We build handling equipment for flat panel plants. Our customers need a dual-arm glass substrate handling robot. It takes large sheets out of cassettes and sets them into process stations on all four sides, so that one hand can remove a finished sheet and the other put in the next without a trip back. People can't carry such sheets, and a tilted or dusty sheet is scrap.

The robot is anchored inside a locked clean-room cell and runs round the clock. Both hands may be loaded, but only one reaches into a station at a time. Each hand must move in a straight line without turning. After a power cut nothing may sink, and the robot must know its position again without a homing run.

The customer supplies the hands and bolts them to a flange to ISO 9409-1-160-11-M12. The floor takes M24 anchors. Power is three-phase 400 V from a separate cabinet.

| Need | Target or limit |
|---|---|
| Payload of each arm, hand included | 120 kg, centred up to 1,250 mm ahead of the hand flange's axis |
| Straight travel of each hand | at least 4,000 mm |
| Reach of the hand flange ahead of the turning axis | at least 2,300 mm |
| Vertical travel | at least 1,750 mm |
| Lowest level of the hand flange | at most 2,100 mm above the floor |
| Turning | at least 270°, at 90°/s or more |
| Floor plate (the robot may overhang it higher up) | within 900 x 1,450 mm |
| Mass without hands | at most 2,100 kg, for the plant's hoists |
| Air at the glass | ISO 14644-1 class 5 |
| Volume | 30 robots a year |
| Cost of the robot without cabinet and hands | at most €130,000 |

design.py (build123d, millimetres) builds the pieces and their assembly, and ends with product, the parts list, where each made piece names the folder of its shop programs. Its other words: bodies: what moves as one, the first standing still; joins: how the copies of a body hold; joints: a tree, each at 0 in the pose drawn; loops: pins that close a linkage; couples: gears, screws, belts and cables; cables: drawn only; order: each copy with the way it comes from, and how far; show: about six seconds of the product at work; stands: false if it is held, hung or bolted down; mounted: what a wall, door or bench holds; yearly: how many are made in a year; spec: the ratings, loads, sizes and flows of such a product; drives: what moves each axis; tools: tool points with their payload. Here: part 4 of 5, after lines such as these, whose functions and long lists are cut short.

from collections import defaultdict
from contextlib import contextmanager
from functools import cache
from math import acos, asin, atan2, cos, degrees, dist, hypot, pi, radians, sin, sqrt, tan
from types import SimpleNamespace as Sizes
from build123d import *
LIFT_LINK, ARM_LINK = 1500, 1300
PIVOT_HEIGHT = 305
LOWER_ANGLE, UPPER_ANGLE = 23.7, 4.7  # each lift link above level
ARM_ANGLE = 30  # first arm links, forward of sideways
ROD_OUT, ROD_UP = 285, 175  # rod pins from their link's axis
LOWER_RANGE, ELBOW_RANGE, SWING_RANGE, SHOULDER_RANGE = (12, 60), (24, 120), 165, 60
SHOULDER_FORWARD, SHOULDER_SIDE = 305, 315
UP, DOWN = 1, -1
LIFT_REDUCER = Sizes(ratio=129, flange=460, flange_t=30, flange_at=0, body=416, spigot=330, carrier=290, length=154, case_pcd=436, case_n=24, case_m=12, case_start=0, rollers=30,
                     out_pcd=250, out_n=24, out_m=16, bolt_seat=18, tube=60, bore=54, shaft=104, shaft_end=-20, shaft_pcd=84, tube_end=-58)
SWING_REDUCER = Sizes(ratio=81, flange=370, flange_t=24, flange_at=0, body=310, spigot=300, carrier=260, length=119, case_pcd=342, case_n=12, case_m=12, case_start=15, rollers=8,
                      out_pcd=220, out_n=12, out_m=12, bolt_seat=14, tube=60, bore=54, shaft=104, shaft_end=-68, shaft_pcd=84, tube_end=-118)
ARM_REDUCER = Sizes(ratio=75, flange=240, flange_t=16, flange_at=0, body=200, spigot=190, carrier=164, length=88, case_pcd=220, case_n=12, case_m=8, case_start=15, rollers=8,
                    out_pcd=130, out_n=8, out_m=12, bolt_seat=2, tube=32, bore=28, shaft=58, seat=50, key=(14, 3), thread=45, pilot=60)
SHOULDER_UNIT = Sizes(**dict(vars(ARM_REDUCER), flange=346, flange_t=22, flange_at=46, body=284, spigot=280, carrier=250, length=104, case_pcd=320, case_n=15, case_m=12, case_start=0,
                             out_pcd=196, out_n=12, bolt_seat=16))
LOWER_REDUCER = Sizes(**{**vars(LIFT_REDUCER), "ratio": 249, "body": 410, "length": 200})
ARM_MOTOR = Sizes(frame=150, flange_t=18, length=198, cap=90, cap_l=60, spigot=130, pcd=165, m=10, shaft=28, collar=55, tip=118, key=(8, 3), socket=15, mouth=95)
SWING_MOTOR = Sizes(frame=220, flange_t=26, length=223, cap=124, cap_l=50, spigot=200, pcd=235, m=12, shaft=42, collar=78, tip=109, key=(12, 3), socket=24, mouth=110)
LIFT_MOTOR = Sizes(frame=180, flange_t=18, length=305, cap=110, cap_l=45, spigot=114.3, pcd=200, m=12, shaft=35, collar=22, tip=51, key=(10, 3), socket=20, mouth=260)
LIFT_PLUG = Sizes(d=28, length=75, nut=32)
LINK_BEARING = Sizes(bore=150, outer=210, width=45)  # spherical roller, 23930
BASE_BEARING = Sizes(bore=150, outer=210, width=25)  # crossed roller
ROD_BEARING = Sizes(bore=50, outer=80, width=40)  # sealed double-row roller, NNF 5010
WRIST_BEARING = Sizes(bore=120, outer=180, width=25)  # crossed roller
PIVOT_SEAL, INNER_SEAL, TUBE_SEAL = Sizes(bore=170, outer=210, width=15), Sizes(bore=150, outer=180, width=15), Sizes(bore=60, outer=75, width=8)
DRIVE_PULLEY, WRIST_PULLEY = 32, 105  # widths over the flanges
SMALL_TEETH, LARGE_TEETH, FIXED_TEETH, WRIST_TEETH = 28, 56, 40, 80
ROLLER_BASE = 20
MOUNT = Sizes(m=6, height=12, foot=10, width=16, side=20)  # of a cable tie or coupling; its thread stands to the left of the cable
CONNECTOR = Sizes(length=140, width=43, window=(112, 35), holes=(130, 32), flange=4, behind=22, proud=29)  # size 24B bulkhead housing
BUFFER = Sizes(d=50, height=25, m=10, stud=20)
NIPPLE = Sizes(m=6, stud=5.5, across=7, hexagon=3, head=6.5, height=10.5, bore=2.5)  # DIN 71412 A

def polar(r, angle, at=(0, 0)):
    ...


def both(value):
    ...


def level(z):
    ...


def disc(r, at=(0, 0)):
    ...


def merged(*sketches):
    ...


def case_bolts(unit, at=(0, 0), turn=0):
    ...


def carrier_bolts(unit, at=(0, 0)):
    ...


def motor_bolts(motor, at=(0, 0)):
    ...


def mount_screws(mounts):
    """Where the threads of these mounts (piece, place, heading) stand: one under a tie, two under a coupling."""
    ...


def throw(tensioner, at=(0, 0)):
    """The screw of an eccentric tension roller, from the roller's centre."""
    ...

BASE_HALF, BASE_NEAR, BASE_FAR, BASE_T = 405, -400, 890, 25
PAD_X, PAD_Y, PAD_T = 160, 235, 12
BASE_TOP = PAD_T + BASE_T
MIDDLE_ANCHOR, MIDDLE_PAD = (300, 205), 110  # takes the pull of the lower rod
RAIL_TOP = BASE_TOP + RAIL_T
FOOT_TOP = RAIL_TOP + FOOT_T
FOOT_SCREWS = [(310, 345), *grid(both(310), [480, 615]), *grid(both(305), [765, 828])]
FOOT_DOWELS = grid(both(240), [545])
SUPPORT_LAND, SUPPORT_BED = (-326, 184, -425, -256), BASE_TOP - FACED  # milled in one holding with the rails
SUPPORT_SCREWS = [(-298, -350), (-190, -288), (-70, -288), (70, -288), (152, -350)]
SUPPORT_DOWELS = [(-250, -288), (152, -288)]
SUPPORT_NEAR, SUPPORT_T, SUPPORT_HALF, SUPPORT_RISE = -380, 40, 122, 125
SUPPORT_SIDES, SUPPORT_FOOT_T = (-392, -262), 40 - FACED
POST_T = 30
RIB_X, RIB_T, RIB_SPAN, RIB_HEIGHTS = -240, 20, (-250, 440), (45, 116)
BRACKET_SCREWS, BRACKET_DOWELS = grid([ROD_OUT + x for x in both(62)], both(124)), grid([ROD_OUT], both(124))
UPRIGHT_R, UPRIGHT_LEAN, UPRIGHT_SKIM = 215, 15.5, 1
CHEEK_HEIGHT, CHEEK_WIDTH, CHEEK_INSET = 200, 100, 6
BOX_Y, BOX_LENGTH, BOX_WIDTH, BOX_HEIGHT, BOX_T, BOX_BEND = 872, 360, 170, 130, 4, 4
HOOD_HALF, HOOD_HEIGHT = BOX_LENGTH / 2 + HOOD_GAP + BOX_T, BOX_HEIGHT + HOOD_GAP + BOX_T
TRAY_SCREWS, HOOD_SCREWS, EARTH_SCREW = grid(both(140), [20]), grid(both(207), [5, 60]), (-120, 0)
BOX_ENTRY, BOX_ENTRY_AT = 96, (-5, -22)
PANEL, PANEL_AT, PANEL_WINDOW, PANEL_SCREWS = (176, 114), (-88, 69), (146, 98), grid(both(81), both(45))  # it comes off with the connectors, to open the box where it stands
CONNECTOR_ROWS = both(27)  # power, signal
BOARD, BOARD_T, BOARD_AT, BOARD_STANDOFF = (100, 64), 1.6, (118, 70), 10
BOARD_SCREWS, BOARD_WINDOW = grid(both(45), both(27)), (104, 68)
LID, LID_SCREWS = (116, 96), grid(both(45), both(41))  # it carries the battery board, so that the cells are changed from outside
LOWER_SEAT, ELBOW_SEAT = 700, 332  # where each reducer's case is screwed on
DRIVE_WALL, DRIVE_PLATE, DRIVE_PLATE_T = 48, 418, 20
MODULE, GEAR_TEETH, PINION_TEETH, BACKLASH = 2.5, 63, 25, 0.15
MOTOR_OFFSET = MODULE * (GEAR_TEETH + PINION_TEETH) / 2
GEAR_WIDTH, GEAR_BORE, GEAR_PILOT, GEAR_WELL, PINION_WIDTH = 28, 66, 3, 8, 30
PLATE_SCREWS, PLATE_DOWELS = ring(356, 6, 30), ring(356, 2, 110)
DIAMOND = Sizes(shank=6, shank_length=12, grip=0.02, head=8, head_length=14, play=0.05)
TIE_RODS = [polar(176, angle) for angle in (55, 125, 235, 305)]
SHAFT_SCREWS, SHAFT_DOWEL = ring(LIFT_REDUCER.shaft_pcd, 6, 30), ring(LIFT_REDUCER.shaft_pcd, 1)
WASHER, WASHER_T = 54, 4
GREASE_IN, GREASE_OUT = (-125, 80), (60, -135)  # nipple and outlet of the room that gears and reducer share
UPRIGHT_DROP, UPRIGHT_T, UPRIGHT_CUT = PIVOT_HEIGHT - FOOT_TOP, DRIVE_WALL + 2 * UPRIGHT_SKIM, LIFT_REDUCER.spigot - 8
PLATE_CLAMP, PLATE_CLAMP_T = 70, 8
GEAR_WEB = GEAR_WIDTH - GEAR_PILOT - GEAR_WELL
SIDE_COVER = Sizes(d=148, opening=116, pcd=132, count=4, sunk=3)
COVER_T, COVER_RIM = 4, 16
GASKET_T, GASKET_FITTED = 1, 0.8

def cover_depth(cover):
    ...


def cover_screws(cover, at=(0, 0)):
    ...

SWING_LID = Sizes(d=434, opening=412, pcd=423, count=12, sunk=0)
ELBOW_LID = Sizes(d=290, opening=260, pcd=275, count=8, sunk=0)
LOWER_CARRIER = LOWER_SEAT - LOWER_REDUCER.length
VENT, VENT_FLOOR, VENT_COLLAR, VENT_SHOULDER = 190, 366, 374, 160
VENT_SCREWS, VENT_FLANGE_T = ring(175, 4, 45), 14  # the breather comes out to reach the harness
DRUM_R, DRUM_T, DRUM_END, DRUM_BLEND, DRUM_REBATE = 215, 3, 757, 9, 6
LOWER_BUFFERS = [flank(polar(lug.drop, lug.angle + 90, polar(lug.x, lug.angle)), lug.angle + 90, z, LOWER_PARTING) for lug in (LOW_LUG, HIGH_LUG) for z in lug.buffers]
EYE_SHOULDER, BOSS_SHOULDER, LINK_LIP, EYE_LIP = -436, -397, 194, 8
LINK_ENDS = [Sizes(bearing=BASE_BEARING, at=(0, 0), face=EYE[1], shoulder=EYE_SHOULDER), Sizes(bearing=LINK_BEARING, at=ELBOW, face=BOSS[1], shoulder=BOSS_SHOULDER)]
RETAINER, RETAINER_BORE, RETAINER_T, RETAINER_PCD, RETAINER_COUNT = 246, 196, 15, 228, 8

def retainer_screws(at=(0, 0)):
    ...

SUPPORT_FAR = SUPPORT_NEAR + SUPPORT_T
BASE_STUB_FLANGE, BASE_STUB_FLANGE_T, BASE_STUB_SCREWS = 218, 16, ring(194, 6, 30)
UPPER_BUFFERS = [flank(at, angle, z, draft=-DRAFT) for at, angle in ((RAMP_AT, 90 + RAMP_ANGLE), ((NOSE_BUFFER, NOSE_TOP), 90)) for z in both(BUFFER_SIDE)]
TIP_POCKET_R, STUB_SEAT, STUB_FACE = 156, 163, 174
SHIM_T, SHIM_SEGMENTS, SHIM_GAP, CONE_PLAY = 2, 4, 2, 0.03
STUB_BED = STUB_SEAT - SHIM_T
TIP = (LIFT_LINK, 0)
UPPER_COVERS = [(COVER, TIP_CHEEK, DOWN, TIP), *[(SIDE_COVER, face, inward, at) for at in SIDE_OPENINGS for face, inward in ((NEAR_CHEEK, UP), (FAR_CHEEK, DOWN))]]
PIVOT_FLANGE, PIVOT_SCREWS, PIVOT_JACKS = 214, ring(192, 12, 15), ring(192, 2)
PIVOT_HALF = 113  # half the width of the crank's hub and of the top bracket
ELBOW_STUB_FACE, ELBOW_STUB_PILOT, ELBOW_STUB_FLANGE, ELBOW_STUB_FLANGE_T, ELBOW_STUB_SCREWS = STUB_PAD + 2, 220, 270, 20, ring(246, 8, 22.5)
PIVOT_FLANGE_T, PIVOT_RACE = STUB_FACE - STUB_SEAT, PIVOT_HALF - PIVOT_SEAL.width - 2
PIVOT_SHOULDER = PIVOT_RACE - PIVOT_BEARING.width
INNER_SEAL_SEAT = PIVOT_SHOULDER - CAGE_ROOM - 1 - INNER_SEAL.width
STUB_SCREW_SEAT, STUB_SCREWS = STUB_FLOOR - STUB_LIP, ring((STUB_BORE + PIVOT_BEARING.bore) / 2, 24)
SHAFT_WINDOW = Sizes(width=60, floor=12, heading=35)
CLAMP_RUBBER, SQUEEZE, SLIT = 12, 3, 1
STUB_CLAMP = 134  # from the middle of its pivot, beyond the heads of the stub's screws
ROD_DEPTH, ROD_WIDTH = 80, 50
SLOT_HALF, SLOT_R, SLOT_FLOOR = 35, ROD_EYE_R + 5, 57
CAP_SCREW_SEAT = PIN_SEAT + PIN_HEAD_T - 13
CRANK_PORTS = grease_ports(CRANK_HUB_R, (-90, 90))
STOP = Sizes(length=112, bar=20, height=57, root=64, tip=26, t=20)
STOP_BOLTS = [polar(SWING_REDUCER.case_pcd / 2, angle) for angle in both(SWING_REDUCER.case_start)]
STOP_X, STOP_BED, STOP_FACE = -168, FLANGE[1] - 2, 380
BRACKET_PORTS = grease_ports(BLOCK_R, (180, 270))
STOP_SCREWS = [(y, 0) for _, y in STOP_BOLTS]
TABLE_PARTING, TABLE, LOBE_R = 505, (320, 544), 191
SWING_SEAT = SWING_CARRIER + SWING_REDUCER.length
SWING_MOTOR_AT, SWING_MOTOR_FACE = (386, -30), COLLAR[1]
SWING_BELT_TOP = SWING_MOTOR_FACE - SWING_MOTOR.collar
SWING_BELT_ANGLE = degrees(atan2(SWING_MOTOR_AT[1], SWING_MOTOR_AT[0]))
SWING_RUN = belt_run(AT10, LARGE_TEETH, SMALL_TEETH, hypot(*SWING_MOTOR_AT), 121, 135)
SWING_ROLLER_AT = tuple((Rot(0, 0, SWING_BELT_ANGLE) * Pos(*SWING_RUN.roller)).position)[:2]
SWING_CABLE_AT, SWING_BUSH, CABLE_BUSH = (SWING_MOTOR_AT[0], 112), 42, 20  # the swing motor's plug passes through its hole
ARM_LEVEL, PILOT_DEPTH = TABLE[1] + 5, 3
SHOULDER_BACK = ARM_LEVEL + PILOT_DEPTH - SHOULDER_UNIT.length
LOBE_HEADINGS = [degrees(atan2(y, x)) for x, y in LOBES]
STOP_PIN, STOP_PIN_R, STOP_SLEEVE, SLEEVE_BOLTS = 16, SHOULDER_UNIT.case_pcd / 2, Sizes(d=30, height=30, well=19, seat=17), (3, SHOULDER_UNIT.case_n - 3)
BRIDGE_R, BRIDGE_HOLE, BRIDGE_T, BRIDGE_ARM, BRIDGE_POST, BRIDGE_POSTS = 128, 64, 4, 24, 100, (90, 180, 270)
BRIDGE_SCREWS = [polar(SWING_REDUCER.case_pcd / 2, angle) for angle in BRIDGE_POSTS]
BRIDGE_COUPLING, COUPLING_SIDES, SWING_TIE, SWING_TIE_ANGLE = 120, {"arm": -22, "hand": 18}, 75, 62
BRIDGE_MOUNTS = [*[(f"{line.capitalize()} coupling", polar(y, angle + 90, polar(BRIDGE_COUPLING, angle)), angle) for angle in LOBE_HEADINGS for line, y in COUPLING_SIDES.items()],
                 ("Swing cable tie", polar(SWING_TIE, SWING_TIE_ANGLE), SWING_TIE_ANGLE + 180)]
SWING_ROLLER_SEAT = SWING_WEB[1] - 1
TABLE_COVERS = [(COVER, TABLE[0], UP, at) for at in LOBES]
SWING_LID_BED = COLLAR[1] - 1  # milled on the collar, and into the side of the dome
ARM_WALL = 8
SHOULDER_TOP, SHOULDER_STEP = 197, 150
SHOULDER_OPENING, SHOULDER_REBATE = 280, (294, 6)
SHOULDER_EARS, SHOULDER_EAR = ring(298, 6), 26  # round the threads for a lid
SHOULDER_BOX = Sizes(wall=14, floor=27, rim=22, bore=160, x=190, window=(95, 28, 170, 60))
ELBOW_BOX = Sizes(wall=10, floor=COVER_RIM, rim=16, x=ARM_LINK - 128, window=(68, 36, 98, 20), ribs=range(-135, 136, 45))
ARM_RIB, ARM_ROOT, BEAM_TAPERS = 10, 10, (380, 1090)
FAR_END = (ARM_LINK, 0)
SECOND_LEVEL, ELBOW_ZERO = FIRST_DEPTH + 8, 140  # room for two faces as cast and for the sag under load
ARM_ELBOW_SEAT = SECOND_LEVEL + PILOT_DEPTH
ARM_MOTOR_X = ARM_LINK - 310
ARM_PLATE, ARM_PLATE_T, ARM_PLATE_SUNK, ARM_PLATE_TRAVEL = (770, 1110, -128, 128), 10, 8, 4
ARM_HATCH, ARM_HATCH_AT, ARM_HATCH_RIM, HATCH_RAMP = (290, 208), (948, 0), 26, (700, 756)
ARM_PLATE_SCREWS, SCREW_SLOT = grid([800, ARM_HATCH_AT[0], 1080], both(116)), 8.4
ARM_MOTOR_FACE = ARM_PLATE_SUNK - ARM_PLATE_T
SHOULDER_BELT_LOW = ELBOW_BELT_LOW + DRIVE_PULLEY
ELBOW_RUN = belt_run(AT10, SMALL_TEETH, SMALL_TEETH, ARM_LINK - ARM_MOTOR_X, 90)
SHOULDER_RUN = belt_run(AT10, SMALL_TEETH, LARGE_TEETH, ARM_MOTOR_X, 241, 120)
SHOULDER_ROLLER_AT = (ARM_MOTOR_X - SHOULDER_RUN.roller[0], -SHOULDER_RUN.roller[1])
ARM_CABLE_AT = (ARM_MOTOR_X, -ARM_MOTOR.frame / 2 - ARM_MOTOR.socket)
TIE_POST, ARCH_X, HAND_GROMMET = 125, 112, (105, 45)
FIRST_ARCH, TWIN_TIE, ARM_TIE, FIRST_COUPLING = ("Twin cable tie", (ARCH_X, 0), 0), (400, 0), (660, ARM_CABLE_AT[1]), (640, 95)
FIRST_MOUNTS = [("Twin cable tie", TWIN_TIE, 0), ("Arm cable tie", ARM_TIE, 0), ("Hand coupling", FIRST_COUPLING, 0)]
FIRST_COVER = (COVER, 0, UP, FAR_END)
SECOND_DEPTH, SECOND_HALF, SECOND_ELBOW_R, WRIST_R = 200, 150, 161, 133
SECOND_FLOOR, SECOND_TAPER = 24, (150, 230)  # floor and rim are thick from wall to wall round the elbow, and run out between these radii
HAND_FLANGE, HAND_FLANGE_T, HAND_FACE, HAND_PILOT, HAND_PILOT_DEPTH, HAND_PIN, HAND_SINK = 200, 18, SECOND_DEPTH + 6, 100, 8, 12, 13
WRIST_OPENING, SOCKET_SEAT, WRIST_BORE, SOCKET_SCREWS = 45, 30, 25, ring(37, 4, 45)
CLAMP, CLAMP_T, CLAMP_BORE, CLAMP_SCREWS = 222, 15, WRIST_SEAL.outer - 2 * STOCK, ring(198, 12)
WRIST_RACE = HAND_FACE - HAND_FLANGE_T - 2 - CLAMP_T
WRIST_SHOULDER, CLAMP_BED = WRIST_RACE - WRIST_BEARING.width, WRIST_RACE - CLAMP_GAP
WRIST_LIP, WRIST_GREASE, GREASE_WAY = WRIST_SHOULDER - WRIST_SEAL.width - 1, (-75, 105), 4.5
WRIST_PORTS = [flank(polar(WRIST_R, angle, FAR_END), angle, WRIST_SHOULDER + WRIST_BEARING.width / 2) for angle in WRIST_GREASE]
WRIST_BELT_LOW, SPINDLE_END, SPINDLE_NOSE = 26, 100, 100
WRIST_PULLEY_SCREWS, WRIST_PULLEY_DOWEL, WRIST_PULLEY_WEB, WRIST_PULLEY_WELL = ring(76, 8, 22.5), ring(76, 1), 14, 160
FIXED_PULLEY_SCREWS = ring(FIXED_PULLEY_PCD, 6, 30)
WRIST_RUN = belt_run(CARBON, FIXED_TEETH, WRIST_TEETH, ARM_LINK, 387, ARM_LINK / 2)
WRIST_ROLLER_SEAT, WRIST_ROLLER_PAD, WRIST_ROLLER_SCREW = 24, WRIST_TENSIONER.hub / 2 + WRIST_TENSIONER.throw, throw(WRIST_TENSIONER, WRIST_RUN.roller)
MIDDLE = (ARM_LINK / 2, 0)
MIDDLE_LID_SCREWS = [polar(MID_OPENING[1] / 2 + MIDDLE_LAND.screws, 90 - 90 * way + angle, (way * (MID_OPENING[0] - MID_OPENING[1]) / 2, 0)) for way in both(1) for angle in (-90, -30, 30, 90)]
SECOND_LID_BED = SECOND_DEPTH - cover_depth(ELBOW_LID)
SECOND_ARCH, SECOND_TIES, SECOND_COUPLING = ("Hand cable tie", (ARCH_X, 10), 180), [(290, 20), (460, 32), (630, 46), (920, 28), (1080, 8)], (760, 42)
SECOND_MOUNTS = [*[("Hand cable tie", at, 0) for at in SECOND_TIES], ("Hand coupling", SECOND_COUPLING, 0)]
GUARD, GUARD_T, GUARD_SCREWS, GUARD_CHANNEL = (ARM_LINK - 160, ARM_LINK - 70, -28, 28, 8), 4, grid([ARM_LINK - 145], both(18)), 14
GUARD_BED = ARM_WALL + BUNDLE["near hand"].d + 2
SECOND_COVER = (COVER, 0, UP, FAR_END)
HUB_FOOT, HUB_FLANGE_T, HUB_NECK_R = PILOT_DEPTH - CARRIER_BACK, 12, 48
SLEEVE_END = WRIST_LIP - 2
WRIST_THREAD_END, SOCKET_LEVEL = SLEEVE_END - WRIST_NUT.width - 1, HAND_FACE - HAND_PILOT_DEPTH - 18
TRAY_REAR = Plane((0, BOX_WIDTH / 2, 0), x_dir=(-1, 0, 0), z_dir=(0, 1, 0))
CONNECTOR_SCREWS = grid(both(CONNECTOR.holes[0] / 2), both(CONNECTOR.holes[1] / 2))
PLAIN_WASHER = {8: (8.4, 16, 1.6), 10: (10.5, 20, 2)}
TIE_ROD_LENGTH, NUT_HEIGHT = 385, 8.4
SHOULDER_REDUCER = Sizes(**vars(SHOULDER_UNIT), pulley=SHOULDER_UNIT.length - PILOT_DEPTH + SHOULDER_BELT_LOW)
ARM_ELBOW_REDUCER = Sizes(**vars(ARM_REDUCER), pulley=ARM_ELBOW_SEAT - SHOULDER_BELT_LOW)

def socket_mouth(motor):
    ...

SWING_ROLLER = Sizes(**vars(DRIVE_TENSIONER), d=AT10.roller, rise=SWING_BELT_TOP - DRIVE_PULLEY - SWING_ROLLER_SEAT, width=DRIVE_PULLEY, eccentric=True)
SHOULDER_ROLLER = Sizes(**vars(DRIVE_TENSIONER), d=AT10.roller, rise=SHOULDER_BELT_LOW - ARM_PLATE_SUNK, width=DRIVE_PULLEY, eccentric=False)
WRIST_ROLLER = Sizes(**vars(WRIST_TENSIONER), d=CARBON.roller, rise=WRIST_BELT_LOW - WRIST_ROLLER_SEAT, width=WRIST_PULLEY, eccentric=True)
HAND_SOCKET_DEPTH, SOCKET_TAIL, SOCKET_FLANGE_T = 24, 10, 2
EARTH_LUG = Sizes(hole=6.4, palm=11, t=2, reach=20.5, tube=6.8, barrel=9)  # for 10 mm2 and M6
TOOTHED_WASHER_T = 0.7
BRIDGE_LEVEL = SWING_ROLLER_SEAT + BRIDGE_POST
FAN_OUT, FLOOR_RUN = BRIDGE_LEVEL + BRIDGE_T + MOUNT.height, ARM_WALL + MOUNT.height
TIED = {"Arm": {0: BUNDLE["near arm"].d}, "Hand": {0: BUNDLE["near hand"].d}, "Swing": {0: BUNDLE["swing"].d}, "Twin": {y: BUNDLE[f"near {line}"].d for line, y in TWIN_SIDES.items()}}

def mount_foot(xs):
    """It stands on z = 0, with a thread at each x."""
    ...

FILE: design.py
@cache
def make_tie_mount(kind):
    with BuildPart() as holder:
        mount_foot([0])
        for grow, half, mode in ((1.5, 4, Mode.ADD), (0, MOUNT.width, Mode.SUBTRACT)):
            with BuildSketch(Plane.YZ):
                add(merged(*[disc(d / 2 + grow, (y, MOUNT.height)) for y, d in TIED[kind].items()]))
            extrude(amount=half, both=True, mode=mode)
    return holder.part


# ---------------------------------------------------------------- where each copy stands, and how it gets there
places, bodies, body_of, fasteners = defaultdict(list), defaultdict(list), {}, {}
joins, joints, loops, couples, drives, tools, order = [], [], [], [], [], [], []
benches = [order]
OVER, ABOUT, WORLD = Rot(180, 0, 0), Rot(0, 0, 180), Location()


def side(at, angle=0):
    """A frame of the lift at (x, height): x along a link that rises at `angle`, z across the robot."""
    return Plane((at[0], 0, at[1]), x_dir=(cos(radians(angle)), 0, sin(radians(angle))), z_dir=(0, 1, 0)).location


def spin(angle):
    return Rot(0, 0, angle)


def spot(frame, *point):
    return (frame * Pos(*point)).position if point else frame.position


def numbers(vector):
    return [round(value, 4) for value in vector]


def heading(frame):
    return numbers(spot(frame, 0, 0, 1) - spot(frame))


def moves(frame, *steps):
    return [numbers(spot(frame, *step) - spot(frame)) for step in steps]


def fit(piece, body, frame):
    places[piece].append(frame)
    copy = f"{piece}-{len(places[piece])}"
    bodies[body].append(copy)
    body_of[copy] = body
    return copy


def put(copies, way=None, travel=0, **more):
    """A step of the assembly; the copies come in against the z of `way`."""
    benches[-1].append({"put": copies, **({"from": heading(way), "travel": travel} if travel else {}), **more})


def mount(piece, body, frame, travel=0, way=None, **joined):
    copy = fit(piece, body, frame)
    put([copy], frame if way is None else way, travel)
    joins.extend([copy, other, how] for how, other in joined.items())
    return copy


@contextmanager
def aside(name, way=None, travel=0, **more):
    benches.append([])
    yield
    order.append({"group": name, "steps": benches.pop()})
    put([f"@{name}"], way, travel, **more)


def fasten(piece, standard, body, frame, points, travel):
    fasteners[piece] = standard
    copies = [fit(piece, body, frame * Pos(x, y)) for x, y in points]
    put(copies, frame, travel)
    return copies


def screws(body, frame, points, m, length, travel=0):
    fasten(f"Cap screw M{m}x{length}", f"ISO4762 M{m}x{length}", body, frame, points, travel or length + 2)


def sunk_screws(body, frame, points, m, length, travel=0):
    fasten(f"Countersunk screw M{m}x{length}", f"ISO10642 M{m}x{length}", body, frame, points, travel or length + 2)


def slot_screws(body, frame, points):
    fasten("Washer M8", "ISO7089 M8", body, frame, points, 10)
    fasten("Button screw M8x25", "ISO7380 M8x25", body, frame * level(PLAIN_WASHER[8][2]), points, 27)


def grease_port(body, inlet, outlet, m, length):
    """The outlet's plug comes out while grease is pumped in."""
    mount("Grease nipple", body, inlet, 10)
    fasten(f"Set screw M{m}x{length}", f"ISO4026 M{m}x{length}", body, outlet, [(0, 0)], length + 2)


def buffers(body, frame, planes):
    for plane in planes:
        mount("Buffer", body, frame * plane.location, BUFFER.stud + 2)


def dowels(seat_copy, frame, points, d, length):
    """The frame lies at their lower ends."""
    joins.extend([pin, seat_copy, "press"] for pin in fasten(f"Dowel {d}x{length}", f"ISO2338 {d}x{length}", body_of[seat_copy], frame, points, length + 2))


def diamond_pin(seat_copy, face, at, way=WORLD):
    """Pressed into the face up to its head, with its lands square to the radius that it stands on."""
    mount("Diamond pin", body_of[seat_copy], face * Pos(*at) * spin(degrees(atan2(at[1], at[0]))) * way, DIAMOND.shank_length + 2, press=seat_copy)


def hinge(name, on, moves, frame, **more):
    joints.append({"name": name, "type": "hinge", "on": on, "moves": moves, "at": numbers(spot(frame)), "axis": heading(frame), **more})


def loop(first, second, frame):
    loops.append({"between": [first, second], "at": numbers(spot(frame)), "axis": heading(frame)})


def fit_bearing(kind, housing, shaft_body, frame, travel):
    rings = [fit(f"{kind} outer ring", body_of[housing], frame), fit(f"{kind} inner ring", shaft_body, frame)]
    put(rings, frame, travel)
    joins.append([rings[0], housing, "press"])
    return rings[1]


def fit_cover(body, frame, cover, face, inward, at):
    kind = "Side" if cover is SIDE_COVER else "Joint"
    floor = frame * Pos(*at, face + inward * cover_depth(cover)) * (OVER if inward == UP else WORLD)
    mount(f"{kind} gasket", body, floor, 20)
    mount(f"{kind} cover", body, floor * level(GASKET_FITTED), 20)
    sunk_screws(body, floor * level(GASKET_FITTED + COVER_T), cover_screws(cover), 4, 12)


def fit_lid(name, body, bed, points):
    """It comes down on its gasket, which lies on the bed."""
    mount(f"{name} lid gasket", body, bed, 20)
    mount(f"{name} lid", body, bed * level(GASKET_FITTED), 20)
    sunk_screws(body, bed * level(GASKET_FITTED + COVER_T), points, 4, 12)


def fit_reducer(kind, unit, name, case, carrier, shaft_frame, screw, spared=()):
    """case and carrier are each a body and the reducer's frame on it; the spared screws go in with a stop."""
    parts = Sizes(case=fit(f"{kind} reducer case", *case), carrier=fit(f"{kind} reducer carrier", *carrier), input=fit(f"{kind} reducer input", f"{name} input", shaft_frame))
    put([parts.case, parts.carrier, parts.input], case[1], 250)
    screws(case[0], case[1] * level(unit.flange_at + unit.flange_t), [at for k, at in enumerate(case_bolts(unit)) if k not in spared], unit.case_m, screw, 260)
    return parts


def bolt_carrier(unit, body, frame, length, packing=0):
    screws(body, frame * level(unit.bolt_seat - packing) * OVER, carrier_bolts(unit), unit.out_m, length, 270)


def fit_motor(kind, motor, name, body, case_frame, shaft_frame, wheels, wheel_width):
    """A motor with its wheels keyed on and clamped by a washer; gives the motor's two parts and the wheels."""
    rotor = f"{name} rotor"
    parts = [fit(f"{kind} motor", body, case_frame), fit(f"{kind} motor rotor", rotor, shaft_frame), fit(f"{kind} motor brake", body, case_frame), fit(f"{kind} motor encoder", body, case_frame)]
    if motor is LIFT_MOTOR:
        parts.append(fit("Lift motor plug", body, case_frame * Pos(*socket_mouth(motor))))
    put(parts)
    keyed = [mount(wheel, rotor, shaft_frame * level(motor.collar + k * wheel_width), motor.tip - motor.collar + 5) for k, wheel in enumerate(wheels)]
    end = shaft_frame * level(motor.collar + len(wheels) * wheel_width)
    mount("Shaft washer", rotor, end, 10)
    screw, = fasten("Button screw M10x25", "ISO7380 M10x25", rotor, end * level(WASHER_T), [(0, 0)], 30)
    joins.append([screw, parts[1], "glue"])  # thread-locker
    hinge(rotor, body, rotor, shaft_frame)
    return parts[:2], keyed


def bolt_motor(motor, body, frame, length):
    screws(body, frame * level(-motor.flange_t) * OVER, motor_bolts(motor), motor.m, length)


def fit_input_wheel(piece, unit, reducer, frame, wheel_frame):
    """A gear or pulley, screwed to the back of a reducer's input. Its pin is pressed into it on the bench and slides into the input, so the reducer's bearings take no pressing."""
    body, face = body_of[reducer.input], frame * level(unit.shaft_end)
    back = face * OVER
    with aside(f"{body} wheel", back, 60):
        wheel = mount(piece, body, wheel_frame)
        diamond_pin(wheel, face, *SHAFT_DOWEL)
    screws(body, back * level(GEAR_WEB), SHAFT_SCREWS, 6, 30)
    return wheel


def fit_roller(kind, roller, name, body, frame):
    put([fit(f"{kind} roller hub", body, frame), fit(f"{kind} roller", f"{name} roller", frame)], frame, 200)
    if roller.eccentric:
        screws(body, frame * level(ROLLER_BASE), [throw(roller)], roller.m, roller.screw)
    else:
        slot_screws(body, frame * level(-ARM_PLATE_T) * OVER, [(0, 0)])
    hinge(f"{name} roller", body, f"{name} roller", frame)


def lay_belt(piece, body, frame):
    belt = fit(piece, body, frame)
    put([belt], in_place="threaded")  # it is endless, and lies slack until its last pulley is in its loop
    return belt


def fit_mounts(body, frame, mounts, floor, way_in, screwed=sunk_screws):
    """Ties and couplings on a floor of that thickness, screwed from below; way_in gives the moves from a place out of the piece."""
    for piece, at, angle in mounts:
        put([fit(piece, body, frame * Pos(*at, floor) * spin(angle))], path=moves(frame, *way_in(*at)))
    screwed(body, frame * OVER, [(x, -y) for x, y in mount_screws(mounts)], MOUNT.m, floor + 8)


def fit_arch(body, frame, arch, floor):
    piece, at, angle = arch
    mount("Tie post", body, frame * Pos(*mount_screws([arch])[0], floor), 190)
    mount(piece, body, frame * Pos(*at, floor + TIE_POST) * spin(angle), 60)


def belted(belt, follows, drive, ratio, between):
    couples.append({"follows": follows, "drive": drive, "ratio": ratio, "between": between, "belt": belt, "crossed": ratio < 0})


def geared(follows, drive, ratio, between):
    couples.append({"follows": follows, "drive": drive, "ratio": ratio, "between": between, "unit": True})


def driven(joint, motor, rated, peak, speed):
    drives.append({"joint": joint, "by": motor, "rated": rated, "peak": peak, "speed": speed, "brake": True})


# Axes of the lift, as (x, height)
FOOT_AXIS = (0, PIVOT_HEIGHT)
ELBOW_AXIS = polar(LIFT_LINK, LOWER_ANGLE, FOOT_AXIS)
TOP_AXIS = polar(LIFT_LINK, 180 - UPPER_ANGLE, ELBOW_AXIS)
BASE_PIN, LOW_PIN = [(x + ROD_OUT, z - ROD_UP) for x, z in (FOOT_AXIS, ELBOW_AXIS)]
HIGH_PIN, TOP_PIN = [(x + ROD_OUT, z + ROD_UP) for x, z in (ELBOW_AXIS, TOP_AXIS)]
BASE_AT, LOWER_AT, UPPER_AT = side(FOOT_AXIS), side(FOOT_AXIS, LOWER_ANGLE), side(ELBOW_AXIS, 180 - UPPER_ANGLE)
HEAD_AT, TABLE_AT, BOX_AT = side(ELBOW_AXIS, LOWER_ANGLE), Pos(TOP_AXIS[0], 0, TOP_AXIS[1]), Pos(0, BOX_Y, FOOT_TOP)
# The lift's angles are those of the lower link above level and between the two links. Their difference is the upper link's angle above level, which the
# controller keeps from 0 to 108 degrees and the buffers stop just beyond, 31 degrees before the upper parallelogram would go flat. So the lower link
# rises only as far as the elbow has opened.


def lay_base():
    corners = [Pos(-BASE_HALF, BASE_NEAR), Pos(BASE_HALF, BASE_NEAR, PAD_T) * OVER * ABOUT, Pos(-BASE_HALF, BASE_FAR, PAD_T) * OVER, Pos(BASE_HALF, BASE_FAR) * ABOUT]
    pads = [*[fit("Floor pad", "base", corner) for corner in corners], fit("Middle pad", "base", Pos(*MIDDLE_ANCHOR))]
    put(pads)
    bed = mount("Base plate", "base", level(PAD_T), 50)
    joins.extend([pad, bed, "weld"] for pad in pads)
    mount("Tie rib", "base", Plane((RIB_X - RIB_T / 2, 0, BASE_TOP), x_dir=(0, 1, 0), z_dir=(1, 0, 0)).location, 50, WORLD, weld=bed)
    for rail in ("Long rail", "Short rail"):
        mount(rail, "base", level(BASE_TOP), 150, weld=bed)

    with aside("drive pedestal", WORLD, 150):
        foot = mount("Drive foot", "base", level(RAIL_TOP))
        upright = mount("Drive upright", "base", BASE_AT * level(LOWER_SEAT - UPRIGHT_SKIM), 50, WORLD, weld=foot)
        lean = radians(UPRIGHT_LEAN)
        x = UPRIGHT_R / cos(lean) + UPRIGHT_DROP * tan(lean) - CHEEK_INSET
        for turn in (WORLD, ABOUT):
            cheek = mount("Drive cheek", "base", Pos(0, LOWER_SEAT - UPRIGHT_SKIM + UPRIGHT_T + CHEEK_WIDTH / 2) * turn * side((-x, FOOT_TOP), 90), 50, BASE_AT, weld=foot)
            joins.append([cheek, upright, "weld"])
    dowels(bed, level(FOOT_TOP - 50), FOOT_DOWELS, 16, 50)
    screws("base", level(FOOT_TOP), FOOT_SCREWS, 16, 50)

    top = SUPPORT_BED + SUPPORT_FOOT_T
    with aside("support pedestal", WORLD, 150):
        foot = mount("Support foot", "base", level(SUPPORT_BED))
        post_foot = mount("Post foot", "base", level(SUPPORT_BED), 50, weld=foot)
        support = mount("Support upright", "base", BASE_AT * level(SUPPORT_NEAR), 50, WORLD, weld=foot)
        side_post = mount("Side post", "base", Pos(0, SUPPORT_NEAR + (SUPPORT_T + POST_T) / 2, top) * Rot(90, 0, 0), 400, WORLD, weld=post_foot)
        joins.append([side_post, support, "weld"])
    dowels(bed, level(top - 60), SUPPORT_DOWELS, 16, 60)
    screws("base", level(top), SUPPORT_SCREWS, 16, 60)
    stub = BASE_AT * level(SUPPORT_FAR) * OVER
    mount("Base stub", "base", stub, 150, BASE_AT)
    screws("base", stub * level(-BASE_STUB_FLANGE_T) * OVER, BASE_STUB_SCREWS, 10, 40)

    with aside("rod bracket", WORLD, 150):
        foot = mount("Bracket foot", "base", level(RAIL_TOP))
        for turn in (WORLD, OVER * ABOUT):
            mount("Bracket cheek", "base", side(BASE_PIN) * turn * level(SLOT_HALF), 50, WORLD, weld=foot)
    dowels(bed, level(FOOT_TOP - 50), BRACKET_DOWELS, 16, 50)
    screws("base", level(FOOT_TOP), BRACKET_SCREWS, 16, 50)
    return upright


EARTH_AT = BOX_AT * Pos(*EARTH_SCREW, BOX_T)
PANEL_FRAME, LID_AT = [BOX_AT * TRAY_REAR.location * Pos(-x, z) for x, z in (PANEL_AT, BOARD_AT)]


def lay_box_lids():
    with aside("connector panel", PANEL_FRAME, 60):
        mount("Connector panel", "base", PANEL_FRAME)
        for piece, row in zip(("Power connector", "Signal connector"), CONNECTOR_ROWS):
            mount(piece, "base", PANEL_FRAME * Pos(0, row, BOX_T), 30)
            screws("base", PANEL_FRAME * Pos(0, row, BOX_T + CONNECTOR.flange), CONNECTOR_SCREWS, 4, 8)
    screws("base", PANEL_FRAME * level(BOX_T), PANEL_SCREWS, 4, 8)
    inside = LID_AT * OVER
    with aside("battery lid", LID_AT, 60):
        mount("Battery lid", "base", LID_AT)
        put([fit("Standoff", "base", inside * Pos(x, y)) for x, y in BOARD_SCREWS], inside, 10)
        mount("Battery board", "base", inside * level(BOARD_STANDOFF), 20)
        fasten("Pan screw M3x6", "ISO7045 M3x6", "base", inside * level(BOARD_STANDOFF + BOARD_T), BOARD_SCREWS, 10)
    screws("base", LID_AT * level(BOX_T), LID_SCREWS, 4, 8)


def lay_connector_box():
    mount("Connector tray", "base", BOX_AT, 150)
    screws("base", BOX_AT * level(BOX_T), TRAY_SCREWS, 6, 16)
    mount("Earth lug", "base", EARTH_AT, 20)
    mount("Toothed washer", "base", EARTH_AT * level(EARTH_LUG.t), 20)
    screws("base", EARTH_AT * level(EARTH_LUG.t + TOOTHED_WASHER_T), [(0, 0)], 6, 16)
    hood = mount("Connector hood", "base", BOX_AT, 250, BASE_AT)
    mount("Cable entry", "base", BOX_AT * Pos(*BOX_ENTRY_AT, HOOD_HEIGHT), 20, snap=hood)
    screws("base", BOX_AT * level(BOX_T), HOOD_SCREWS, 6, 16)


def lay_lift_gearing(name, reducer, wall_copy, wall, clamp):
    """Gear and motor plate; wall is the frame of the reducer's seat. The plate, its screws and the motor's flange are set in sealant, which keeps the gears' grease in."""
    body = body_of[wall_copy]
    gear = fit_input_wheel("Lift gear", LIFT_REDUCER, reducer, wall * OVER, wall * OVER * level(LIFT_REDUCER.shaft_end - GEAR_WIDTH + GEAR_PILOT))
    back = wall * level(DRIVE_WALL)
    dowels(wall_copy, back * level(-13), PLATE_DOWELS[:1], 8, 30)
    with aside(f"{name} motor plate", back, 150):
        motor_plate = mount("Lift motor plate", body, back)
        mount("Tube seal", body, back * level(TUBE_SEAL.width) * OVER, 15, press=motor_plate)
        diamond_pin(motor_plate, back, PLATE_DOWELS[1], OVER)
    sunk_screws(body, back * level(DRIVE_PLATE_T), PLATE_SCREWS, 8, 35)
    grease_port(body, *[back * Pos(*at, DRIVE_PLATE_T) for at in (GREASE_IN, GREASE_OUT)], 10, 10)
    mount(clamp, body, back * level(DRIVE_PLATE_T - PLATE_CLAMP_T), 20, press=motor_plate)
    hinge(f"{name} input", body, f"{name} input", wall * OVER)
    return gear


def lift_motor_at(wall):
    return wall * Pos(MOTOR_OFFSET, 0, DRIVE_WALL + DRIVE_PLATE_T) * OVER * spin(90)


def lay_lift_motor(name, body, wall, gear):
    """Its brake is all that holds the axis, so the lift is set down on its buffers before it comes off. Its heat leaves through flange and plate into the pedestal or the link."""
    face = lift_motor_at(wall)
    with aside(f"{name} motor", path=moves(wall, (0, 0, 68), (-10, 0, 0), (0, 0, 120))):
        parts, (pinion,) = fit_motor("Lift", LIFT_MOTOR, name, body, face, face * spin(90 + 180 / PINION_TEETH), ["Lift pinion"], PINION_WIDTH)
    bolt_motor(LIFT_MOTOR, body, face, 35)
    couples.append({"follows": f"{name} rotor", "drive": f"{name} input", "ratio": -GEAR_TEETH / PINION_TEETH, "between": [pinion, gear]})
    return parts


def lay_lower_link(upright):
    name, wall, link = "lower lift", BASE_AT * level(LOWER_SEAT), LOWER_AT * level(LOWER_SEAT)
    hinge(name, "base", "lower link", wall * level(-LOWER_REDUCER.length / 2) * OVER, range=[round(angle - LOWER_ANGLE, 1) for angle in LOWER_RANGE], after={"lift elbow": 36})
    reducer = fit_reducer("Lower", LOWER_REDUCER, name, ("base", wall * OVER), ("lower link", link * OVER), wall * OVER, 50)
    with aside("lower link", link * OVER, 215):
        casting_copy = mount("Lower link", "lower link", LOWER_AT)
        buffers("lower link", LOWER_AT, LOWER_BUFFERS)
    bolt_carrier(LOWER_REDUCER, "lower link", link * OVER, 220)
    gear = lay_lift_gearing(name, reducer, upright, wall, "Base cable clamp")
    geared(f"{name} input", name, -LOWER_REDUCER.ratio, [reducer.input, reducer.carrier])
    vent = LOWER_AT * level(VENT_FLOOR) * OVER
    mount("Hub cable clamp", "lower link", BASE_AT * level(LOWER_CARRIER - 2 * CLAMP_RUBBER), 200, vent, press=casting_copy)
    with aside("breather", vent, 60):
        bush = mount("Vent bush", "lower link", vent)
        mount("Air filter", "lower link", vent, 10, vent * OVER, glue=bush)
    sunk_screws("lower link", vent * level(VENT_FLANGE_T), VENT_SCREWS, 4, 20, 60)
    lay_connector_box()
    driven(name, lay_lift_motor(name, "base", wall, gear), 26000, 28000, 25)  # the motor gives 57 N m x 627 x 0.85; the reducer bears less, at the 5 degrees a second of a full lean
    return casting_copy


def lay_pivot_flange(piece, link, out, travel, turn=0):
    """A shaft or stub, pressed into its cheek and screwed down on its shim."""
    put([fit("Pivot shim", "upper link", out * level(STUB_BED) * spin(30 + 360 * k / SHIM_SEGMENTS)) for k in range(SHIM_SEGMENTS)], out, 260)
    copy = mount(piece, "upper link", out * level(STUB_SEAT) * OVER * spin(turn), travel, out, press=link)
    sunk_screws("upper link", out * level(STUB_FACE), PIVOT_SCREWS, 8, 35)
    return copy

def lay_pivot(piece, body, frame, ports, link, pivot, way, clamp):
    """Crank or top bracket, with two bearings, each between two seals, between the cheeks of the upper link; clamp says if the stub, which holds the harness, is on the near side, and at what angle it holds it."""
    sides, (near, turn) = [pivot, pivot * OVER], clamp
    with aside(body, way, 400):
        hub = mount(piece, body, frame)
        for out in sides:
            mount("Inner seal", body, out * level(INNER_SEAL_SEAT), 80, press=hub)
            fit_bearing("Pivot bearing", hub, "upper link", out * level(PIVOT_SHOULDER), 60)
            mount("Pivot seal", body, out * level(PIVOT_HALF) * OVER, 20, out, press=hub)
        for inlet, outlet in ports:
            grease_port(body, frame * inlet.location * level(0.5), frame * outlet.location * level(-0.5), NIPPLE.m, 8)
    out = sides[near]
    lay_pivot_flange("Pivot shaft", link, sides[not near], 430, SHAFT_WINDOW.heading)
    mount("Preload shim", "upper link", out * level(PIVOT_RACE), 290)
    stub = lay_pivot_flange("Pivot stub", link, out, 290)
    screws("upper link", out * level(STUB_SEAT - STUB_SCREW_SEAT), STUB_SCREWS, 6, 30)
    mount("Stub cable clamp", "upper link", pivot * spin(180 - UPPER_ANGLE - turn) * level(-STUB_CLAMP - CLAMP_RUBBER if near else STUB_CLAMP), 200, out, press=stub)
    hinge(f"{body} pivot", "upper link", body, pivot)


def lay_upper_link(lower_link):
    name, wall, link = "lift elbow", HEAD_AT * level(ELBOW_SEAT), UPPER_AT * level(ELBOW_SEAT)
    hinge(name, "lower link", "upper link", wall * level(-LIFT_REDUCER.length / 2), range=[round(angle - LOWER_ANGLE - UPPER_ANGLE, 1) for angle in ELBOW_RANGE])
    reducer = fit_reducer("Elbow", LIFT_REDUCER, name, ("lower link", wall * OVER), ("upper link", link * OVER), wall * OVER, 55)
    with aside("upper link", link * OVER, 200):
        fork = mount("Upper link", "upper link", UPPER_AT)
        buffers("upper link", UPPER_AT, UPPER_BUFFERS)
        lay_pivot("Crank", "crank", side(ELBOW_AXIS), CRANK_PORTS, fork, UPPER_AT, Rot(0, 90, 0), (True, LOWER_ANGLE))
        lay_pivot("Top bracket", "top bracket", TABLE_AT * Rot(90, 0, 0), BRACKET_PORTS, fork, UPPER_AT * Pos(*TIP), WORLD, (False, 0))
        stub = UPPER_AT * level(ELBOW_STUB_FACE) * OVER
        mount("Elbow stub", "upper link", stub, 30)
        screws("upper link", stub * level(ELBOW_STUB_FLANGE_T), ELBOW_STUB_SCREWS, 10, 40)
        for cover in UPPER_COVERS:
            fit_cover("upper link", UPPER_AT, *cover)
    bolt_carrier(LIFT_REDUCER, "upper link", link * OVER, 170)
    gear = lay_lift_gearing(name, reducer, lower_link, wall, "Head cable clamp")
    geared(f"{name} input", name, LIFT_REDUCER.ratio, [reducer.input, reducer.carrier])
    return gear


def lay_elbow_motor(gear):
    name, end = "lift elbow", HEAD_AT * level(DRUM_END)
    # 57 N m x 325 x 0.85; the peak is the reducer's. Full speed is for a steep link: near level, the motor's 9 kW lift both loads at 30 degrees a second.
    # Over the stroke with both loads the reducer carries 12 kN m at a mean 3 rpm, which gives it 24000 hours.
    driven(name, lay_lift_motor(name, "lower link", HEAD_AT * level(ELBOW_SEAT), gear), 15700, 28000, 50)
    fasten("Tie rod", f"ROD M10x{TIE_ROD_LENGTH}", "lower link", end * level(12), TIE_RODS, 150)
    fasten("Nut M10", "ISO4032 M10", "lower link", end * level(-DRUM_T - NUT_HEIGHT), TIE_RODS, 30)
    mount("Motor drum", "lower link", end * level(-DRUM_T) * OVER, 300, end)
    fasten("Washer M10", "ISO7089 M10", "lower link", end, TIE_RODS, 20)
    fasten("Dome nut M10", "DIN1587 M10", "lower link", end * level(PLAIN_WASHER[10][2]), TIE_RODS, 20)


def lay_support_link():
    eye, boss = BASE_AT * level(EYE_SHOULDER), UPPER_AT * level(BOSS_SHOULDER)
    with aside("support link", eye * OVER, 200):
        link = mount("Support link", "support link", LOWER_AT)
        for end, kind, body, frame in zip(LINK_ENDS, ("Base bearing", "Link bearing"), ("base", "upper link"), (eye, boss)):
            fit_bearing(kind, link, body, frame, 80)
            retainer = LOWER_AT * Pos(*end.at, end.shoulder + end.bearing.width)
            mount("Bearing retainer", "support link", retainer, 40)
            screws("support link", retainer * level(RETAINER_T), retainer_screws(), 6, 30)
    mount("Base nut", "base", eye * OVER, 30)
    mount("Elbow nut", "upper link", boss * OVER, 100)
    hinge("support pivot", "base", "support link", eye * level(BASE_BEARING.width / 2) * OVER)
    loop("support link", "upper link", boss * level(LINK_BEARING.width / 2))


FORKS = {"base": ("Bracket cheek-2", "Bracket cheek-1"), "crank": ("Crank-1", "Crank-1"), "top bracket": ("Top bracket-1", "Top bracket-1")}


def lay_rod(name, angle, pins, pin_bodies, swung, **way_in):
    """It is slid into one fork and swung into the other."""
    frame = side(pins[0], angle)
    with aside(name, turn={"at": numbers(spot(side(swung[0]))), "axis": [0, 1, 0], "angle": swung[1]}, **way_in):
        rod = mount("Levelling rod", name, frame * level(-ROD_WIDTH / 2))
        for end, body in zip((frame, frame * Pos(*TIP) * ABOUT), pin_bodies):
            fit_bearing("Rod bearing", rod, body, end * level(-ROD_BEARING.width / 2), 50)
            mount("Circlip", name, end * level(ROD_BEARING.width / 2), 10, snap=rod)
    for at, body in zip(pins, pin_bodies):
        near, far = FORKS[body]
        mount(f"{body.capitalize()} pin", body, side(at), 150, side(at) * OVER, press=near)
        mount("Pin cap", body, side(at), 80, press=far)
        screws(body, side(at) * level(CAP_SCREW_SEAT), [(0, 0)], 12, 35)
    hinge(f"{name} pin", pin_bodies[0], name, frame)
    loop(name, pin_bodies[1], side(pins[1]))


SWING_MOTOR_FRAME = TABLE_AT * Pos(*SWING_MOTOR_AT, SWING_MOTOR_FACE) * OVER * ABOUT
SWING_TIE_AT = TABLE_AT * spin(SWING_TIE_ANGLE) * Pos(SWING_TIE, 0, FAN_OUT)


def radial(way):
    """On the swing axis, with x toward a shoulder."""
    return TABLE_AT * spin(LOBE_HEADINGS[way > 0])


def fit_swing_stop(body, frame, length):
    """The frame lies on its bed, with x along a radius from the axis, either way."""
    mount("Swing stop", body, frame * spin(90) * Rot(90, 0, 0), 100, frame)
    screws(body, frame * spin(90) * level(STOP.bar), STOP_SCREWS, 12, length, 100)


def lay_cable_bridge(body):
    put([fit("Bridge post", body, TABLE_AT * Pos(*at, SWING_ROLLER_SEAT)) for at in BRIDGE_SCREWS], WORLD, 170)
    with aside("cable bridge", WORLD, 100):
        mount("Cable bridge", body, TABLE_AT * level(BRIDGE_LEVEL))
        fit_mounts(body, TABLE_AT * level(BRIDGE_LEVEL), BRIDGE_MOUNTS, BRIDGE_T, lambda x, y: [(0, 0, 30)], screws)
    screws(body, TABLE_AT * level(BRIDGE_LEVEL + BRIDGE_T), BRIDGE_SCREWS, 6, 12, 80)


def lay_swing():
    name, body, seat_at, run = "swing", "swing table", TABLE_AT * level(SWING_SEAT) * OVER, TABLE_AT * spin(SWING_BELT_ANGLE)
    hinge(name, "top bracket", body, seat_at * level(SWING_REDUCER.length / 2) * OVER, range=list(both(SWING_RANGE)))
    shaft = run * level(SWING_SEAT) * OVER
    fit_swing_stop("top bracket", TABLE_AT * Pos(STOP_X, 0, STOP_BED), 45)
    with aside(body, WORLD, 100):
        table = mount("Swing table", body, TABLE_AT)
        reducer = fit_reducer("Swing", SWING_REDUCER, name, (body, seat_at), ("top bracket", seat_at), shaft, 45, (0, SWING_REDUCER.case_n - 1))
        fit_swing_stop(body, seat_at * Pos(STOP_BOLTS[0][0], 0, SWING_REDUCER.flange_t), 65)
    bolt_carrier(SWING_REDUCER, "top bracket", seat_at, 130)
    hinge("swing input", body, "swing input", shaft)
    geared("swing input", name, SWING_REDUCER.ratio, [reducer.input, reducer.carrier])
    mount("Plug grommet", body, TABLE_AT * Pos(*SWING_CABLE_AT, TABLE_PARTING), 20, snap=table)
    with aside("swing motor", WORLD, 150):
        rotor = run * Pos(hypot(*SWING_MOTOR_AT), 0, SWING_MOTOR_FACE) * spin(SWING_RUN.timing) * OVER
        motor, (small,) = fit_motor("Swing", SWING_MOTOR, name, body, SWING_MOTOR_FRAME, rotor, ["Swing motor pulley"], DRIVE_PULLEY)
    bolt_motor(SWING_MOTOR, body, SWING_MOTOR_FRAME, 50)
    large = fit_input_wheel("Swing pulley", SWING_REDUCER, reducer, shaft, run * level(SWING_BELT_TOP) * OVER)
    belt = lay_belt("Swing belt", body, run * level(SWING_BELT_TOP - DRIVE_PULLEY))
    fit_roller("Swing", SWING_ROLLER, name, body, TABLE_AT * Pos(*SWING_ROLLER_AT, SWING_ROLLER_SEAT))
    belted(belt, "swing rotor", "swing input", LARGE_TEETH / SMALL_TEETH, [small, large])
    lay_cable_bridge(body)
    # 22 N m x 162 x 0.85. With one loaded arm at mid-stroke and the other at home, the peak puts 22 kN in a wrist belt and the brake's 3900 N m 11; the belt is good for 24.
    driven(name, motor, 3000, 7500, 110)


def arm_frames(way):
    """The near arm has way -1, the far one 1."""
    lobe, first = TABLE_AT * Pos(-SHOULDER_FORWARD, way * SHOULDER_SIDE), 90 + ARM_ANGLE
    link = lobe * level(ARM_LEVEL) * spin(way * first)
    second = link * Pos(*FAR_END, SECOND_LEVEL) * spin(-2 * way * first)
    return Sizes(lobe=lobe, first=link, second=second, hand=second * Pos(*FAR_END) * spin(way * first + 180), motor=link * Pos(ARM_MOTOR_X, 0, ARM_MOTOR_FACE) * ABOUT)


def lay_wrist(arm, link, at):
    second, hand, end = f"{arm} second link", f"{arm} wrist", at.second * Pos(*FAR_END)
    mount("Wrist seal", second, end * level(WRIST_LIP), 80, press=link)
    fit_bearing("Wrist bearing", link, hand, end * level(WRIST_SHOULDER), 70)
    grease_port(second, *[at.second * port.location * level(z) for port, z in zip(WRIST_PORTS, (0.5, -0.5))], NIPPLE.m, 8)
    with aside(f"{arm} clamp ring", end, 40):
        clamp = mount("Clamp ring", second, end * level(WRIST_RACE))
        mount("Wrist seal", second, end * level(WRIST_RACE + CLAMP_T - 1) * OVER, 20, end, press=clamp)
    sunk_screws(second, end * level(WRIST_RACE + CLAMP_T), CLAMP_SCREWS, 8, 35)
    spindle = mount("Wrist spindle", hand, at.hand, 120)
    mount("Hand socket", hand, at.hand * level(SOCKET_LEVEL), 60)
    fasten("Pan screw M3x6", "ISO7045 M3x6", hand, at.hand * level(SOCKET_LEVEL + SOCKET_FLANGE_T), SOCKET_SCREWS, 30)
    mount("Seal sleeve", hand, at.hand, 160, OVER)
    mount("Wrist nut", hand, at.hand * level(SLEEVE_END) * OVER, 160)
    belt = lay_belt("Wrist belt", second, at.second * level(WRIST_BELT_LOW))  # on edge through the middle opening, and opened out round the wrist
    with aside(f"{hand} pulley", OVER, 150):
        pulley = mount("Wrist pulley", hand, at.hand * level(WRIST_BELT_LOW))
        diamond_pin(pulley, at.hand * level(SPINDLE_END), *WRIST_PULLEY_DOWEL)
    screws(hand, at.hand * level(SPINDLE_END - WRIST_PULLEY_WEB) * OVER, WRIST_PULLEY_SCREWS, 10, 30)
    put([fit("Cable guard", second, at.second * level(GUARD_BED))], path=moves(at.second, (90, 0, 0), (0, 0, -40)))
    sunk_screws(second, at.second * OVER, GUARD_SCREWS, 4, 25)
    hinge(hand, second, hand, end * level(WRIST_SHOULDER + WRIST_BEARING.width / 2))
    tools.append({"on": spindle, "at": numbers(spot(at.hand, 0, 0, HAND_FACE)), "payload_kg": 120})
    return pulley, belt


def fit_input_pulley(piece, unit, reducer, frame):
    body = body_of[reducer.input]
    pulley = mount(piece, body, frame * level(unit.pulley), 130)
    mount("Pulley nut", body, frame * level(unit.pulley + DRIVE_PULLEY), 100)
    return pulley


def through_hatch(x, y):
    return (0, 0, 30), (ARM_HATCH_AT[0] - x, -y, 0), (0, 0, -80)


def through_middle(x, y):
    return (0, 0, 30), (MIDDLE[0] - x, -y, 0), (0, 0, SECOND_DEPTH)


def lay_arm(arm, way):
    at, shoulder, elbow, first, second = arm_frames(way), f"{arm} shoulder", f"{arm} elbow", f"{arm} first link", f"{arm} second link"
    hinge(shoulder, "swing table", first, at.lobe * level(SHOULDER_BACK + SHOULDER_UNIT.length / 2), range=[angle - way * ARM_ANGLE for angle in both(SHOULDER_RANGE)])
    case, carrier = at.lobe * level(SHOULDER_BACK) * spin(way * 90), at.first * level(SHOULDER_BACK - ARM_LEVEL)
    shoulder_shaft = carrier * spin(180 + SHOULDER_RUN.timing)
    shoulder_reducer = fit_reducer("Shoulder", SHOULDER_UNIT, shoulder, ("swing table", case), (first, carrier), shoulder_shaft, 45, SLEEVE_BOLTS)
    flange, stops = case * level(SHOULDER_UNIT.flange_at + SHOULDER_UNIT.flange_t), [case_bolts(SHOULDER_UNIT)[k] for k in SLEEVE_BOLTS]
    put([fit("Shoulder stop", "swing table", flange * Pos(x, y)) for x, y in stops], WORLD, 40)
    screws("swing table", flange * level(STOP_SLEEVE.seat), stops, SHOULDER_UNIT.case_m, 65)
    with aside(first, WORLD, 200):
        link = mount("First link", first, at.first)
        screws(first, at.first * OVER, [(STOP_PIN_R, 0)], STOP_PIN, 25)
        fit_mounts(first, at.first, FIRST_MOUNTS, ARM_WALL, through_hatch)
        grommet = fit("Cable grommet", first, at.first * Pos(ELBOW_BOX.x - ARM_RIB, *HAND_GROMMET) * Rot(0, -90, 0))
        put([grommet], path=moves(at.first, (-20, 0, 0), (ARM_HATCH_AT[0] - ELBOW_BOX.x, -HAND_GROMMET[0], 0), (0, 0, -80)))
        joins.append([grommet, link, "snap"])
    bolt_carrier(SHOULDER_UNIT, first, carrier, 110)
    hinge(f"{shoulder} input", first, f"{shoulder} input", shoulder_shaft)
    geared(f"{shoulder} input", shoulder, -SHOULDER_UNIT.ratio, [shoulder_reducer.input, shoulder_reducer.carrier])

    carrier = at.first * Pos(*FAR_END, ARM_ELBOW_SEAT) * OVER
    shaft = carrier * spin(-ELBOW_RUN.timing)
    hinge(elbow, first, second, carrier * level(ARM_REDUCER.length / 2) * OVER)
    with aside(second, WORLD, 200):
        link = mount("Second link", second, at.second)
        fit_mounts(second, at.second, SECOND_MOUNTS, ARM_WALL, through_middle)
        reducer = fit_reducer("Arm elbow", ARM_REDUCER, elbow, (second, at.second * level(PILOT_DEPTH) * OVER), (first, carrier), shaft, 35)
        wrist_pulley, belt = lay_wrist(arm, link, at)
    hub_at = at.first * Pos(*FAR_END, SECOND_LEVEL)
    mount("Elbow hub", first, hub_at, 220)
    bolt_carrier(ARM_REDUCER, first, carrier, 120, HUB_FLANGE_T)
    fixed = mount("Fixed pulley", first, hub_at * level(WRIST_BELT_LOW), 180)
    top = hub_at * level(WRIST_BELT_LOW + WRIST_PULLEY)
    fasten("Washer M10", "ISO7089 M10", first, top, FIXED_PULLEY_SCREWS, 100)
    screws(first, top * level(PLAIN_WASHER[10][2]), FIXED_PULLEY_SCREWS, 10, 120)
    fit_roller("Wrist", WRIST_ROLLER, f"{arm} wrist", second, at.second * Pos(*WRIST_RUN.roller, WRIST_ROLLER_SEAT))
    fit_arch(second, at.second, SECOND_ARCH, SECOND_FLOOR)
    hinge(f"{elbow} input", first, f"{elbow} input", shaft * OVER)

    with aside(f"{arm} arm drive", OVER, 150):
        motor_plate = mount("Arm motor plate", first, at.first * level(ARM_MOTOR_FACE))
        mount("Cable grommet", first, at.first * Pos(*ARM_CABLE_AT, ARM_PLATE_SUNK), 20, snap=motor_plate)
        with aside(f"{arm} arm motor", OVER, 150):
            motor, pulleys = fit_motor("Arm", ARM_MOTOR, f"{arm} arm", first, at.motor, at.motor * ABOUT, ["Arm motor pulley"] * 2, DRIVE_PULLEY)
        bolt_motor(ARM_MOTOR, first, at.motor, 30)
        fit_roller("Shoulder", SHOULDER_ROLLER, shoulder, first, at.first * Pos(*SHOULDER_ROLLER_AT, ARM_PLATE_SUNK))
    # The plate hangs loose while the belts are looped on the motor, the lower one first; each driven pulley goes into its belt's slack loop and then onto its shaft.
    short_belt = lay_belt("Elbow belt", first, at.motor * ABOUT * level(ARM_MOTOR.collar))
    long_belt = lay_belt("Shoulder belt", first, at.motor * level(SHOULDER_BELT_LOW - ARM_MOTOR_FACE))
    small = fit_input_pulley("Elbow pulley", ARM_ELBOW_REDUCER, reducer, shaft)
    large = fit_input_pulley("Shoulder pulley", SHOULDER_REDUCER, shoulder_reducer, shoulder_shaft)
    slot_screws(first, at.first * level(ARM_MOTOR_FACE) * OVER, ARM_PLATE_SCREWS)
    fit_arch(first, at.first, FIRST_ARCH, SHOULDER_BOX.floor)
    rotor = f"{arm} arm rotor"
    belted(long_belt, rotor, f"{shoulder} input", LARGE_TEETH / SMALL_TEETH, [pulleys[1], large])
    belted(short_belt, f"{elbow} input", rotor, 1, [small, pulleys[0]])
    geared(elbow, f"{elbow} input", 1 / ARM_REDUCER.ratio, [reducer.case, reducer.input])
    belted(belt, f"{arm} wrist", elbow, -FIXED_TEETH / WRIST_TEETH, [wrist_pulley, fixed])
    fit_cover(first, at.first, *FIRST_COVER)
    fit_cover(second, at.second, *SECOND_COVER)
    fit_lid("Shoulder", first, at.first * level(SHOULDER_TOP - SHOULDER_REBATE[1]), SHOULDER_EARS)
    fit_lid("Elbow", second, at.second * level(SECOND_LID_BED), cover_screws(ELBOW_LID))
    fit_lid("Middle", second, at.second * Pos(*MIDDLE, SECOND_LID_BED), MIDDLE_LID_SCREWS)
    driven(shoulder, motor, 1200, 3000, 60)  # 9.6 N m x 150 x 0.85, shared with the elbow and the wrist


ARMS = {"near": -1, "far": 1}
elbow_gear = lay_upper_link(lay_lower_link(lay_base()))
lay_support_link()
lay_rod("lower rod", LOWER_ANGLE, (BASE_PIN, LOW_PIN), ("base", "crank"), (LOW_PIN, 8), path=[[-385, 0, -108], [-900, 0, 0]])
lay_rod("upper rod", 180 - UPPER_ANGLE, (HIGH_PIN, TOP_PIN), ("crank", "top bracket"), (TOP_PIN, -6), path=[[200, 0, 0], [0, 0, 400]])
lay_elbow_motor(elbow_gear)
lay_swing()
for arm_name, arm_way in ARMS.items():
    lay_arm(arm_name, arm_way)
for table_cover in TABLE_COVERS:
    fit_cover("swing table", TABLE_AT, *table_cover)
fit_lid("Swing", "swing table", TABLE_AT * level(SWING_LID_BED), cover_screws(SWING_LID))
lay_box_lids()


# ---------------------------------------------------------------- harness
# Cables for 360 degrees of twist a metre; each crosses its joints on their axes. They are pulled before the covers and clamps go on, and get their plugs afterwards.
def bends(*corners):
    """The way along corners (body, point, radius of the bend): a body, a point and a heading at each end of each bend."""
    legs = [(b[1] - a[1]).normalized() for a, b in zip(corners, corners[1:])]
    way = [(*corners[0][:2], legs[0])]
    for (body, point, r), before, after in zip(corners[1:], legs, legs[1:]):
        cut = r * tan(radians(before.get_angle(after)) / 2)
        way += [(body, point - before * cut, before), (body, point + after * cut, after)] if r else [(body, point, before)]
    return way + [(*corners[-1][:2], legs[-1])]


def beside(way, offset):
    """The way of one cable in a bundle: its offset turns with each bend."""
    out, last = [], way[0][2]
    for body, point, ahead in way:
        if last.cross(ahead).length > 1e-6:
            offset = offset.rotate(Axis((0, 0, 0), last.cross(ahead)), last.get_angle(ahead))
        out.append((body, point + offset, ahead))
        last = ahead
    return out


def onward(way, run, r, *corners):
    """The way, then `run` straight on, then through the corners."""
    body, point, ahead = way[-1]
    return way + bends((body, point), (body, point + ahead * run, r), *corners)[1:]


def socket_at(body, frame, motor):
    return body, spot(frame, *socket_mouth(motor))


def motor_cable_end(body, wall):
    """Where the cable leaves the plug of a lift motor."""
    return body, spot(lift_motor_at(wall) * Pos(*socket_mouth(LIFT_MOTOR)), 0, 0, LIFT_PLUG.length)


def inside_connector(x, z, row):
    return spot(PANEL_FRAME, -x, CONNECTOR_ROWS[row] + z, BOX_T - CONNECTOR.behind)


def from_connector(way, x, z, r):
    """The way, which starts upward in the box, led back to its place in the power connector; its two bends are the slack that lets the panel come off."""
    pin, start = inside_connector(x, z, 0), way[0][1]
    return bends(("base", pin), ("base", Vector(pin.X, start.Y, pin.Z), r), ("base", Vector(start.X, start.Y, pin.Z), r), ("base", start))[:-1] + way
